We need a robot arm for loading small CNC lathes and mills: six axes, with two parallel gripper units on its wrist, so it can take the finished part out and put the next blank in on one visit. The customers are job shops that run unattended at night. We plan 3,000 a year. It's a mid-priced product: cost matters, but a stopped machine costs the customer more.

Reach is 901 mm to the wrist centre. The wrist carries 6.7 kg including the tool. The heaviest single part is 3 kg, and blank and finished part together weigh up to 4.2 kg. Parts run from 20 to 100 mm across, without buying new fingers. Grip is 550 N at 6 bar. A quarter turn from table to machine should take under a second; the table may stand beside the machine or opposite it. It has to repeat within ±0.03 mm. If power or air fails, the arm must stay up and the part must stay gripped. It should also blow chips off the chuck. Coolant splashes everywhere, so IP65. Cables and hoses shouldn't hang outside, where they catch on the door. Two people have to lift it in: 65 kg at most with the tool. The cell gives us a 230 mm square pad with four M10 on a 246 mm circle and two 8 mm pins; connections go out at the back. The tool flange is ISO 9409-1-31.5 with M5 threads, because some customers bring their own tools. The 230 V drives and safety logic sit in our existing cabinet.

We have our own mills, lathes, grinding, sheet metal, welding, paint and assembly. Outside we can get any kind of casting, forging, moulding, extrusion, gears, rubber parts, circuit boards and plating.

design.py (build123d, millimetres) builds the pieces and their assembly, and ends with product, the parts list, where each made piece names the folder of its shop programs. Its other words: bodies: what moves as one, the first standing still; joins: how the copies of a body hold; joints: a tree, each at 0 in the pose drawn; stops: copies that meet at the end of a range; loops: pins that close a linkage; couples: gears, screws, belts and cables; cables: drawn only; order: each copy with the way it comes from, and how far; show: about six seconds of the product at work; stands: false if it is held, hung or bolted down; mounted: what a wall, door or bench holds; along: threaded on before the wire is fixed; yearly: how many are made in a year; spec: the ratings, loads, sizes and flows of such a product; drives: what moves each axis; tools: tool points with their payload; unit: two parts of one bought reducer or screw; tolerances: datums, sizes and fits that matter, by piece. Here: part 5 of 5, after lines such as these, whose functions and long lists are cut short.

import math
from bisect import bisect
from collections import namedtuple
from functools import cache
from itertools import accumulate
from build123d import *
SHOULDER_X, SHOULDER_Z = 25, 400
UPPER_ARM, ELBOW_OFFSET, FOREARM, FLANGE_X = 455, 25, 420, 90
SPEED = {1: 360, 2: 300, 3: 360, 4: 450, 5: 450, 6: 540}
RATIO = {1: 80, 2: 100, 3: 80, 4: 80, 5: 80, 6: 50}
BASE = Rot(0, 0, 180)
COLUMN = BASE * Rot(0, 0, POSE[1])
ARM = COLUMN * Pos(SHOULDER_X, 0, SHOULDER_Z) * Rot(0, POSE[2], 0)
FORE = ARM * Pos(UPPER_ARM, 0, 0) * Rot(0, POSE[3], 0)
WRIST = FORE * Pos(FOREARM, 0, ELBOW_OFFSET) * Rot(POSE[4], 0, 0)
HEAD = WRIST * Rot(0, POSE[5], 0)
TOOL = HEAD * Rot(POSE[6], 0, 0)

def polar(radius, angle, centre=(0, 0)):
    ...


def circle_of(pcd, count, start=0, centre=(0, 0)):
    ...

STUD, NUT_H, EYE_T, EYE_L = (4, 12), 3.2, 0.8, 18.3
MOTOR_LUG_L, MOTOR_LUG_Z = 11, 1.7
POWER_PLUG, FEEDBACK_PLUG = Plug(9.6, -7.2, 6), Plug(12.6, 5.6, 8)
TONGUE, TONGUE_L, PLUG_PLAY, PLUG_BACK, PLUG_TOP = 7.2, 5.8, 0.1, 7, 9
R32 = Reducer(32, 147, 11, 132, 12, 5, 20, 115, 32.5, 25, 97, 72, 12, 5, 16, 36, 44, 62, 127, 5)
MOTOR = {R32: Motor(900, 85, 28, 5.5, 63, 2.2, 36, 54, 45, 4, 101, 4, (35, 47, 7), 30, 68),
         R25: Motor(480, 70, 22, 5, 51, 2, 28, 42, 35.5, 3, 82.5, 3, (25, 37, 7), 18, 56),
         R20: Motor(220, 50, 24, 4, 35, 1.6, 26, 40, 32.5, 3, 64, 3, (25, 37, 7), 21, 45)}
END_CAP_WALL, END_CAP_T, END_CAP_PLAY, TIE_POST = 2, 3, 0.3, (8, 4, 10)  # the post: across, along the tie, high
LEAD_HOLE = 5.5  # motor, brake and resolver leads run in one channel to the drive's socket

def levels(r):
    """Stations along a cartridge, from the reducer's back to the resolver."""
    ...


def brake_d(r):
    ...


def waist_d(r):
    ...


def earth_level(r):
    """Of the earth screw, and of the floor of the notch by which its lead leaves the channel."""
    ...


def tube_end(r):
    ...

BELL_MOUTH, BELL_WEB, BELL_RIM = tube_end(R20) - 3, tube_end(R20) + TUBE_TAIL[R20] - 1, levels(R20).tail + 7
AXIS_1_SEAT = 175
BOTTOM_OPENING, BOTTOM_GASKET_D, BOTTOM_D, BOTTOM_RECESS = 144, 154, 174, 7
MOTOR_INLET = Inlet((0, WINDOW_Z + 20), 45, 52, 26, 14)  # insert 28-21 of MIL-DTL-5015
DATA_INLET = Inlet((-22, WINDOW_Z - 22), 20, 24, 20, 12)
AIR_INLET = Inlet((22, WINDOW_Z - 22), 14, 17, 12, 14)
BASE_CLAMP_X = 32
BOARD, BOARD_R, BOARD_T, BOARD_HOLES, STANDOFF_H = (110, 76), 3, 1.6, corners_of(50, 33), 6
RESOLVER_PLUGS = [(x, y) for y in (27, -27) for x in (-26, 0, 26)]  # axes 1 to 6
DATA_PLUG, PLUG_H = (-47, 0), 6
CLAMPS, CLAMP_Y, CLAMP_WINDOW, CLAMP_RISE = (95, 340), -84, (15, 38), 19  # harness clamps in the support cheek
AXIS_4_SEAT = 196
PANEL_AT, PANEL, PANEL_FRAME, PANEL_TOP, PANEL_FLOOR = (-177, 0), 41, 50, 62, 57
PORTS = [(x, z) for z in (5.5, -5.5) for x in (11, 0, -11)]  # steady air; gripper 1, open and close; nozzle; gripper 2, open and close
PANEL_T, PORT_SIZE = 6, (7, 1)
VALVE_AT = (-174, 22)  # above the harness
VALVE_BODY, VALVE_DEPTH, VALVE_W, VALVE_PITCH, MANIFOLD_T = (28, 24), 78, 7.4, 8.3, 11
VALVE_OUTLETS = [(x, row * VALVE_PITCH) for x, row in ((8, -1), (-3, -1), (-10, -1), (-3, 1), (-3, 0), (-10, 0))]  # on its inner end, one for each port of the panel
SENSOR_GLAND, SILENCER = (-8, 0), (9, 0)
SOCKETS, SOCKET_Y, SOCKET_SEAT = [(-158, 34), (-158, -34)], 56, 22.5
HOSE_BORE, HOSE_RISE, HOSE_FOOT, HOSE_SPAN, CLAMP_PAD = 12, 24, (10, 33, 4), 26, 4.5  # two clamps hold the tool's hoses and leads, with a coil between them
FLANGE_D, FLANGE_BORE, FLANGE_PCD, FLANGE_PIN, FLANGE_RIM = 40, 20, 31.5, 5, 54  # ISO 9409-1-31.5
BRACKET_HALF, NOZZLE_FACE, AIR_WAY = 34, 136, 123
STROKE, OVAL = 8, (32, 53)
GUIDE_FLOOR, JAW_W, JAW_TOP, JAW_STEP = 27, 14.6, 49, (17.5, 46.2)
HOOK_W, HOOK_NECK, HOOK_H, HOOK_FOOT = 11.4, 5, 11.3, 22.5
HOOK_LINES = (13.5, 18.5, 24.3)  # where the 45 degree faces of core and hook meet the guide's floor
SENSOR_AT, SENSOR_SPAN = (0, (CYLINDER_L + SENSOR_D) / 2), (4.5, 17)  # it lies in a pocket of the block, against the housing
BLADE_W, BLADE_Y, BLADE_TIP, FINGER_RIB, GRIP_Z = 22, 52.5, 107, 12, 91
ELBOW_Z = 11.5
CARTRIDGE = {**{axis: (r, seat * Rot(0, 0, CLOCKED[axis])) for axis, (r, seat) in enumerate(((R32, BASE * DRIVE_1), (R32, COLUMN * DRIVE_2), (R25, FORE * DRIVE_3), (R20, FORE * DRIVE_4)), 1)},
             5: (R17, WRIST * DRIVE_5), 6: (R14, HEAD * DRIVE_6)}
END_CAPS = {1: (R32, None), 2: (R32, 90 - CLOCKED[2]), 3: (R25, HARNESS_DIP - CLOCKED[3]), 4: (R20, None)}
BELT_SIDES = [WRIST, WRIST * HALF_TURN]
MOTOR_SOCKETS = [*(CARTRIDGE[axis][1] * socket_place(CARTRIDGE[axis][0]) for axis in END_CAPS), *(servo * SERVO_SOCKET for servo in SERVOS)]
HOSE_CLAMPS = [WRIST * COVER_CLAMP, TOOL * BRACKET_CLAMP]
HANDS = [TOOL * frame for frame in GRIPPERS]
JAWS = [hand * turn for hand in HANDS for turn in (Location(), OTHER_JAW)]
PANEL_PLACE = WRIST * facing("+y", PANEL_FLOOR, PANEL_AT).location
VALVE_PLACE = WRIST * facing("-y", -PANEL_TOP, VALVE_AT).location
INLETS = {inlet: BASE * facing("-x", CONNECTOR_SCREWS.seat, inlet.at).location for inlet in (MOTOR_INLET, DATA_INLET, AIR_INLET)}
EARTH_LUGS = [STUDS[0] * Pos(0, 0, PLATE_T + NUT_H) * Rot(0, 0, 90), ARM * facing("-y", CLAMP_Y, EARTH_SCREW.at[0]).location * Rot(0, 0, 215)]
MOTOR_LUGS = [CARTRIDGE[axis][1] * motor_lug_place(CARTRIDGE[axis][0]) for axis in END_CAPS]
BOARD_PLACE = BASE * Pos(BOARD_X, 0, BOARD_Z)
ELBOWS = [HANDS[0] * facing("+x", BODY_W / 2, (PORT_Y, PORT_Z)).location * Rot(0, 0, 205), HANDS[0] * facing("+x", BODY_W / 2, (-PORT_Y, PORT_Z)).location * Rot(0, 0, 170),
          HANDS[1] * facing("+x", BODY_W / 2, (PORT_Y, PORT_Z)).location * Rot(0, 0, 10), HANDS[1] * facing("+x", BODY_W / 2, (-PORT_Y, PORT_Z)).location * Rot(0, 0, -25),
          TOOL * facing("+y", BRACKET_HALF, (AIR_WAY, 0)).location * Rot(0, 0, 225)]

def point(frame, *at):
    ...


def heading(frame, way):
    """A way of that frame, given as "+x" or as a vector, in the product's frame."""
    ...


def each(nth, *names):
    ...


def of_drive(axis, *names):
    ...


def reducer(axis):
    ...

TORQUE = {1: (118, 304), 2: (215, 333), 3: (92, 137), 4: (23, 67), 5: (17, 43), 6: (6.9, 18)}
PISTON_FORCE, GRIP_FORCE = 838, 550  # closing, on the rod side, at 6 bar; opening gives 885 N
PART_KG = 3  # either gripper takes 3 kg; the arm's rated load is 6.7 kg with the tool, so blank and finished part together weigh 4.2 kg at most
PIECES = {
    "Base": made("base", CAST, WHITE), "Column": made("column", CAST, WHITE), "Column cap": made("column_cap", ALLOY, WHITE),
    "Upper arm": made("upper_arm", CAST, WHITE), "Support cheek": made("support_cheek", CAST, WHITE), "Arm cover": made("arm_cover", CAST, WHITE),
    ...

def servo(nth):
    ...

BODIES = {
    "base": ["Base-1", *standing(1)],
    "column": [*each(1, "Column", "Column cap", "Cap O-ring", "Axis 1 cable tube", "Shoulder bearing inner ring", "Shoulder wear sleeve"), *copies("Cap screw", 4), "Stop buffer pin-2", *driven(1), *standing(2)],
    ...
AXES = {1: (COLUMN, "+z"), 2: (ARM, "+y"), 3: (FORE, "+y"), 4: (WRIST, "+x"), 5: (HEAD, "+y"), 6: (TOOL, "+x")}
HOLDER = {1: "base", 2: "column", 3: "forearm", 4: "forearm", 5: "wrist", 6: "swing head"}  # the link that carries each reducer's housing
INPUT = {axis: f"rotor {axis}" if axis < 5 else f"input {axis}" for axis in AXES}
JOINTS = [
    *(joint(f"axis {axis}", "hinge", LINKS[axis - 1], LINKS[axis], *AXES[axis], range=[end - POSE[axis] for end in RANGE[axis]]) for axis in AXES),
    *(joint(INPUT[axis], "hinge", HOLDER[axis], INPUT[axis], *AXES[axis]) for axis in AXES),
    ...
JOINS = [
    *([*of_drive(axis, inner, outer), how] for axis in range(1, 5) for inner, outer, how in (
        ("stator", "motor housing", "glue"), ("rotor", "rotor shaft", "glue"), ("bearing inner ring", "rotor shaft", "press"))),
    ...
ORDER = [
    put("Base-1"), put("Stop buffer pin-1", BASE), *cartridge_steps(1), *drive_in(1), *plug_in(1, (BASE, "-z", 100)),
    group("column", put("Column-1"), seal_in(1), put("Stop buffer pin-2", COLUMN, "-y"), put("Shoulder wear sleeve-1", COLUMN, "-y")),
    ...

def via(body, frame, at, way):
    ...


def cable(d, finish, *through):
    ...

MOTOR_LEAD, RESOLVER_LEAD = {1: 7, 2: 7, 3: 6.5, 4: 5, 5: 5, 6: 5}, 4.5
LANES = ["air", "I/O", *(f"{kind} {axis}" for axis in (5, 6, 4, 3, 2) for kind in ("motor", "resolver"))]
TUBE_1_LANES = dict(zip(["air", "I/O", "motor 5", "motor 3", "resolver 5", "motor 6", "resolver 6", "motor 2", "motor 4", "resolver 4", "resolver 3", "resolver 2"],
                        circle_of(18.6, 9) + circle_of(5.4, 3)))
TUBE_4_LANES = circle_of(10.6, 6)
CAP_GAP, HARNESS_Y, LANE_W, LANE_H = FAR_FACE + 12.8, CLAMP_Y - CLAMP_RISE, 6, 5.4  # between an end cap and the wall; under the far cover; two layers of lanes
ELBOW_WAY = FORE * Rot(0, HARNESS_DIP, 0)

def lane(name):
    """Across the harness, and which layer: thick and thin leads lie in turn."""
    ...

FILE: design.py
def harness(name):
    """The way of one lead, from below the tube of axis 1 to the link that it serves."""
    k, (wide, row) = LANES.index(name), lane(name)
    way = [via("base", BASE, (*TUBE_1_LANES[name], AXIS_1_SEAT + tube_end(R32)), "+z"), via("column", COLUMN, (*TUBE_1_LANES[name], 208), "+z")]
    if k < 10:
        way += [via("column", COLUMN, (SHOULDER_X + wide, y + row, SHOULDER_Z - z), (0, -lean, 1)) for y, z, lean in ((-42, 82, 0.35), (CAP_GAP, 36, 0))]
        way += [via("column", COLUMN, (SHOULDER_X + wide, -80, SHOULDER_Z - 10 + row), "-y"), *(via("upper arm", ARM, (s, HARNESS_Y - row, -wide), "+x") for s in (34, *CLAMPS, UPPER_ARM - 34))]
    if k < 8:
        way += [via("forearm", ELBOW_WAY, (-row, -80, wide + LANE_W / 2), "+y"), via("forearm", ELBOW_WAY, (30, CAP_GAP + row, wide + LANE_W / 2), "+x")]
    if k < 6:
        y, z = TUBE_4_LANES[k]
        way += [via("forearm", ELBOW_WAY, (50 - row, -32, wide + 6), (0.2, 1, 0.45)), via("forearm", FORE, (AXIS_4_SEAT + BELL_MOUTH, y, ELBOW_OFFSET + z), "+x"), via("wrist", WRIST, (-193, y, z), "+x")]
    return way


def from_inlet(inlet, at=(0, 0)):
    return via("base", INLETS[inlet], (*at, -inlet.inside), "-z")


def round_drive_1(radius, *stations):
    """Points of a loop round the cartridge in the base, each as (angle, height, turn about it, rise)."""
    return [via("base", BASE, (*polar(radius, angle), z), (*polar(turn, angle + 90), rise)) for angle, z, turn, rise in stations]


def under_tube(name):
    """An arch in the base, long enough to let the drawer out, then the clamp, then the harness."""
    wide, row = lane(name)
    y, z = wide + LANE_W / 2, BOTTOM_RECESS + CLAMP_RISE
    arch = round_drive_1(73 + 0.75 * y, (135, 72 + row, -1, 0.5), (85, 126 + row, -1, 0.5), (35, 132 + row, -1, -0.5))
    return [*arch, *(via("base", BASE, (70 - row, y, level), "-z") for level in (84, z + 28)), *(via("base", BASE, (BASE_CLAMP_X + x, y, z + row), "-x") for x in (8, -6)), *harness(name)]


def to_plug(axis, plug, start):
    """From the connector plate or the board to a motor's plug."""
    name, side = ("motor", -1) if plug is POWER_PLUG else ("resolver", 1)
    way = under_tube(f"{name} {axis}") if axis > 1 else round_drive_1(70 - 5 * side, (225, 104, 1, 0.6), (275, 134, 1, 0), (320, 90, 0, -1), (278, 47, -1, -0.2))
    bend = 16.5 - 2.5 * side  # behind the plugs of motor 2, toward the side on which their leads rise
    near = {2: [via("column", COLUMN, (SHOULDER_X - 56 - 4 * side, -43, SHOULDER_Z), (0, -0.3, 1)),
                *(via("column", MOTOR_SOCKETS[1], (*polar(bend, angle, (plug.x + bend, PLUG_BACK)), PLUG_TOP / 2 + side * apart), (*polar(1, angle + 90), 0))
                  for angle, apart in ((90, 1.5), (135, 0.5)))],
            3: [via("forearm", FORE * Rot(0, -36 - 10 * side, 0), at, way) for at, way in (((10, -82, 0), "+y"), ((26, CAP_GAP - 1, 0), (1, 0.2, 0)))],
            4: [via("forearm", FORE, (60, -41 + 3 * side, -6), (1, 0.2, 1))],
            **{5 + k: [via("wrist", BELT_SIDES[k], (-153, 17, 2 - 3 * side), (1, 0.15, 0.45))] for k in (0, 1)}}.get(axis, [])
    return [start, *way, *near, via(HOLDER[min(axis, 5)], MOTOR_SOCKETS[axis - 1], (plug.x, PLUG_BACK, PLUG_TOP / 2), "-y")]


def motor_cable(axis):
    return cable(MOTOR_LEAD[axis], "orange plastic", *to_plug(axis, POWER_PLUG, from_inlet(MOTOR_INLET, circle_of(22, 6)[axis - 1])))


def resolver_cable(axis):
    return cable(RESOLVER_LEAD, "green plastic", *to_plug(axis, FEEDBACK_PLUG, via("base", BOARD_PLACE, (*RESOLVER_PLUGS[axis - 1], BOARD_T + PLUG_H), "+z")))


PHASE_LANES, EARTH_LANE = [(1.4, -0.85), (1.4, 0.85), (-0.2, 0.85)], (-0.2, -0.85)  # in a drive's lead hole


def pigtails(axis):
    """From the back of a drive's socket along the channel: three phases, the thermistor's pair, the brake's pair, and the resolver's excitation and signal bundles."""
    r, frame = CARTRIDGE[axis]
    z, back, channel = levels(r), -brake_d(r) / 2 - END_CAP_PLAY, -MOTOR[r].brake_pcd / 2
    lead = lambda d, finish, y, *stations: cable(d, finish, *(via(HOLDER[axis], frame, (x, y, level), way) for x, level, way in stations))
    to_stator = lambda d, finish, x, y: lead(d, finish, y, (back, z.end - 4 - x, "+x"), (channel + x, z.end, "+z"), (channel + x, z.wall + 1.5, "+z"))
    return [*(to_stator(1.6, "orange plastic", *at) for at in PHASE_LANES), *(to_stator(0.8, "white plastic", 0.6, y) for y in (-2.2, 2.2)),
            *(lead(1.2, "black plastic", y, (back, z.end - 9, "+x"), (channel + LEAD_HOLE / 2, z.end - 9, "+x")) for y in (-0.7, 0.7)),
            *(lead(1.6, "green plastic", y, (back, z.end - 12, "+x"), (channel + LEAD_HOLE / 2, z.brake - 3, (1, 0, -1))) for y in (-0.9, 0.9))]


def earth_lead(axis):
    """From the back of a drive's socket, out through the housing's notch and round its waist to the lug."""
    (r, frame), (x, y) = CARTRIDGE[axis], EARTH_LANE
    end, level, waist = levels(r).end, earth_level(r) - 1, waist_d(r) / 2
    out = (((-brake_d(r) / 2 - END_CAP_PLAY, y, end - 4 - x), "+x"), ((x - MOTOR[r].brake_pcd / 2, y, end), "+z"), ((1.5 - waist, y, level), "-x"))
    round_the_waist = [((*polar(waist + 3.5, angle), level), (*polar(1, angle + 90), 0)) for angle in (180 + math.degrees(7 / waist), 225)]
    return cable(1.6, "#9ab81e plastic", *(via(HOLDER[axis], frame, at, way) for at, way in (*out, *round_the_waist)),
                 *(via(HOLDER[axis], MOTOR_LUGS[axis - 1], (MOTOR_LUG_L - depth, 0, MOTOR_LUG_Z), "-x") for depth in (0, 4)))


COIL_AT, COIL_R, COIL_PITCH, COIL_TURNS = (-95, -120, 39), 19, 13, 5.75  # 690 mm of hose, of which axes 5 and 6 draw out 350
COIL_LANES = [*circle_of(8, 6), (0, 0)]


def tool_line(k):
    """From the clamp on the far cover through a recoil coil to the clamp on the bracket"""
    (u, v), (x, y, z) = COIL_LANES[k], COIL_AT
    clamped = lambda body, place: [via(body, place, (end * HOSE_FOOT[0] / 2, u, HOSE_RISE + v), "+x") for end in (-1, 1)]
    coil = [via("wrist", WRIST, (x - v + COIL_PITCH * n / 4, *polar(COIL_R - u, 270 - 90 * n, (y, z))), (COIL_PITCH / (2 * math.pi * COIL_R), *polar(1, 180 - 90 * n)))
            for n in range(round(4 * COIL_TURNS) + 1)]
    return [*clamped("wrist", HOSE_CLAMPS[0]), *coil, via("swing head", HEAD, (45, -98 - v, u - 8), (1, 0.5, 0.2)), *clamped("tool", HOSE_CLAMPS[1])]


def fan_out(side, k):
    """Past the bracket's clamp the lines turn back toward their grippers."""
    return via("tool", TOOL, (127, -59 - COIL_LANES[k][1], side * 15 + COIL_LANES[k][0]), (0, -0.2, side))


HOSE_PORTS, BACK_LANES = (1, 2, 4, 5, 3), (-181, -190.5, -176.5, -186, -172)  # of each hose: its port, and where it crosses the wrist's back


def over_the_back(k):
    """Out of the panel, past the upper socket and over the service cover"""
    (u, v), x = PORTS[HOSE_PORTS[k]], BACK_LANES[k]
    rise = 81 + v / 2
    return [*(via("wrist", PANEL_PLACE, (u, v, level), "+z") for level in (PANEL_T - 4, PANEL_T + 2)), via("wrist", WRIST, ((PANEL_AT[0] + u + x) / 2, rise, 15 - v), ((x - PANEL_AT[0] - u) / 30, 0, 1)),
            via("wrist", WRIST, (x, 58, 51), (0, -1, 0.6)), via("wrist", WRIST, (x, 15, 58), "-y"), via("wrist", WRIST, (x + 8, -55, 56), (0.25, -1, -0.25))]


def hose(k):
    mouth = [via("tool", ELBOWS[k], (x, 0, ELBOW_Z), "-x") for x in (24, 8)]
    round_the_bracket = [via("tool", TOOL, at, way) for at, way in (((129, -68, 13), (0, -0.2, 1)), ((112, -61, 32), (-0.8, 0.6, 0.4)), ((100, -25, 40), "+y"), ((99.5, 30, 40), "+y"))]
    side = -1 if k < 2 else 1
    to_gripper = [fan_out(side, k), *[via("tool", TOOL, (110, -40, side * 49), (-0.4, 1, side * 0.3))] * (k in (0, 3))]
    return cable(4, "clear", *over_the_back(k), *tool_line(k), *(to_gripper if k < 4 else round_the_bracket), *mouth)


def sensor_lead(nth):
    side, (x, y) = (-1) ** nth, SENSOR_AT
    return cable(2.5, "grey plastic", via("wrist", VALVE_PLACE, (SENSOR_GLAND[0], 1.5 * side, 9), "+z"), *tool_line(4 + nth), via("tool", TOOL, (123, -66, side * 12), (-0.2, -0.3, side)),
                 via("tool", HANDS[nth - 1], (x, side * (y + 12), -14), (0, -side, 0.3)), via("tool", HANDS[nth - 1], (x, side * y, SENSOR_SPAN[0]), "+z"))


def at_valves(x, z, way):
    return via("wrist", VALVE_PLACE, (x, z, -VALVE_DEPTH), way)


def up_to_valves(x, z):
    """From the grommet, round in front of the valves and back into the manifold's end."""
    return [via("wrist", WRIST, (-160, 17, z - 10), (0.7, 1, 0)), via("wrist", WRIST, (-154, 35, VALVE_AT[1] + z - 12), (-0.3, 0, 1)), at_valves(x, z, "+z")]


def socket_lead(x, z):
    """To the input module, on the manifold's front."""
    return cable(3, "grey plastic", via("wrist", VALVE_PLACE, (VALVE_BODY[0] / 2, math.copysign(6, z), 10 - VALVE_DEPTH), "+x"), via("wrist", WRIST, (x + 11, 22, 0.6 * z + 6), (0, 1, z / 50)),
                 via("wrist", WRIST, (x, SOCKET_Y - 13, z), "+y"))


CABLES = [
    *(motor_cable(axis) for axis in AXES), *(resolver_cable(axis) for axis in AXES), *(lead for axis in END_CAPS for lead in (*pigtails(axis), earth_lead(axis))),
    cable(6, "blue plastic", from_inlet(AIR_INLET), *under_tube("air"), *up_to_valves(8, 7)),
    cable(4, "grey plastic", from_inlet(DATA_INLET, (4, 0)), *under_tube("I/O"), *up_to_valves(10, -1)),
    cable(4, "grey plastic", from_inlet(DATA_INLET, (-4, 0)), via("base", BASE, (-112, -16, 70), (0, 0.6, 0.8)), via("base", BASE, (-120, -4, 78), (-0.8, 0.6, -0.2)),
          via("base", BOARD_PLACE, (*DATA_PLUG, BOARD_T + PLUG_H), "-z")),
    cable(3, "#9ab81e plastic", from_inlet(MOTOR_INLET), via("base", BASE, (-60, 10, 62), (1, 0, -0.6)), via("base", BASE, (-22, 10, 38), (0.3, -1, -0.3)), via("base", EARTH_LUGS[0], (EYE_L - 5, 0, 2), "-x")),
    cable(3, "#9ab81e plastic", via("column", MOTOR_SOCKETS[1], (POWER_PLUG.x, PLUG_BACK, PLUG_TOP / 2), "+y"), via("column", COLUMN, (SHOULDER_X - 10, CAP_GAP, SHOULDER_Z + 32), "-z"),
          via("column", COLUMN, (SHOULDER_X - 10, -80, SHOULDER_Z + 12), "-y"), via("upper arm", EARTH_LUGS[1], (EYE_L + 25, 0, 15), (-1, 0, -0.1)), via("upper arm", EARTH_LUGS[1], (EYE_L - 5, 0, 2), "-x")),
    *(socket_lead(*at) for at in SOCKETS),
    *(cable(4, "blue plastic", at_valves(*outlet, "-z"), via("wrist", PANEL_PLACE, (*port, PANEL_T - 12), "+z")) for outlet, port in zip(VALVE_OUTLETS, PORTS)),
    *(hose(k) for k in range(5)), sensor_lead(1), sensor_lead(2),
]

product = {
    "name": "Six-axis machine-tending robot arm with a dual parallel gripper",
    "yearly": 3000,
    "pieces": PIECES,
    "bodies": BODIES,
    "joins": JOINS,
    "joints": JOINTS,
    "stops": [{"joint": f"gripper {nth}", "at": at, "between": each(nth, "Piston", other)} for nth in (1, 2) for at, other in ((0, "Cylinder lid"), (STROKE, "Gripper housing"))],
    "loops": [{"between": [f"jaw {nth}", f"piston {(nth + 1) // 2}"], "type": "slot", "at": point(place, 0, sum(HOOK_LINES[1:]) / 2 - HOOK_H / 2, GUIDE_FLOOR + HOOK_H / 2),
               "axis": heading(place, "+x"), "along": heading(place, (0, -1, 1))} for nth, place in enumerate(JAWS, 1)],
    "couples": [*({"follows": INPUT[axis], "drive": f"axis {axis}", "ratio": RATIO[axis] * (1 if axis == 3 else -1), "between": reducer(axis)[:0:-1], "unit": True} for axis in AXES),
                {"follows": "bevel shaft", "drive": "input 6", "ratio": 1, "between": ["Mitre gear-2", "Mitre gear-1"]},
                *({"follows": f"rotor {4 + nth}", "drive": shaft, "between": [f"Pulley-{nth}", f"Pulley-{nth + 2}"], "belt": f"Toothed belt-{nth}"}
                  for nth, shaft in ((1, "input 5"), (2, "bevel shaft")))],  # motor 6 also turns with axis 5, one for one

    "drives": [*({"joint": f"axis {axis}", "by": of_drive(axis, "stator", "rotor") if axis < 5 else servo(axis - 4)[::3], "rated": TORQUE[axis][0], "peak": TORQUE[axis][1],
                  "speed": SPEED[axis], "brake": True, **({"with": "axis 5"} if axis == 6 else {})} for axis in AXES),
               *({"joint": f"gripper {nth}", "by": each(nth, "Gripper housing", "Piston"), "rated": PISTON_FORCE, "peak": PISTON_FORCE, "speed": 200} for nth in (1, 2))],
    "tools": [{"on": f"Gripper housing-{nth}", "at": point(hand, 0, 0, GRIP_Z), "payload_kg": PART_KG} for nth, hand in enumerate(HANDS, 1)],
    "cables": CABLES,
    "order": ORDER,
    "show": [
        {"move": {"axis 2": 85, "axis 3": -5, "axis 5": -80, "gripper 1": STROKE}, "seconds": 1.3},
        {"move": {"gripper 1": 0}, "seconds": 0.3},
        {"move": {"axis 1": -80, "axis 2": 60, "axis 3": -20, "axis 4": 45, "axis 5": -40, "gripper 2": STROKE}, "seconds": 1.2},
        {"move": {"gripper 2": 0}, "seconds": 0.3},
        {"move": {"axis 6": 180, "axis 4": 0}, "seconds": 0.9},
        {"move": {"gripper 1": STROKE}, "seconds": 0.3},
        {"move": {f"axis {axis}": 0 for axis in AXES} | {"gripper 1": 0}, "seconds": 1.7}],
    "spec": {"grams": 57400, "volts": 230, "watts": 1200, "ip": 65,  # 55 kg of arm; the tool's 2.42 kg is an estimate
             "mates": [["Tool flange-1", f"PCD {FLANGE_PCD}"], ["Base-1", "PCD 246"]],
             "work": [{"drive": "gripper 1", "by": "fluid", "out": "jaw 1", "travel": STROKE, "newtons": GRIP_FORCE / 2, "rated": PISTON_FORCE}],
             "flows": [{"of": "air", "bar": 6, "in": point(ELBOWS[4], 17, 0, ELBOW_Z), "out": point(TOOL, NOZZLE_FACE + 12, 0, 0), "bore": 2}]},
    "tolerances": {"together": [["Upper arm", "Support cheek"]]},  # the dowel holes, at assembly
    "stands": False,
    "mounted": ["Base-1"],
}
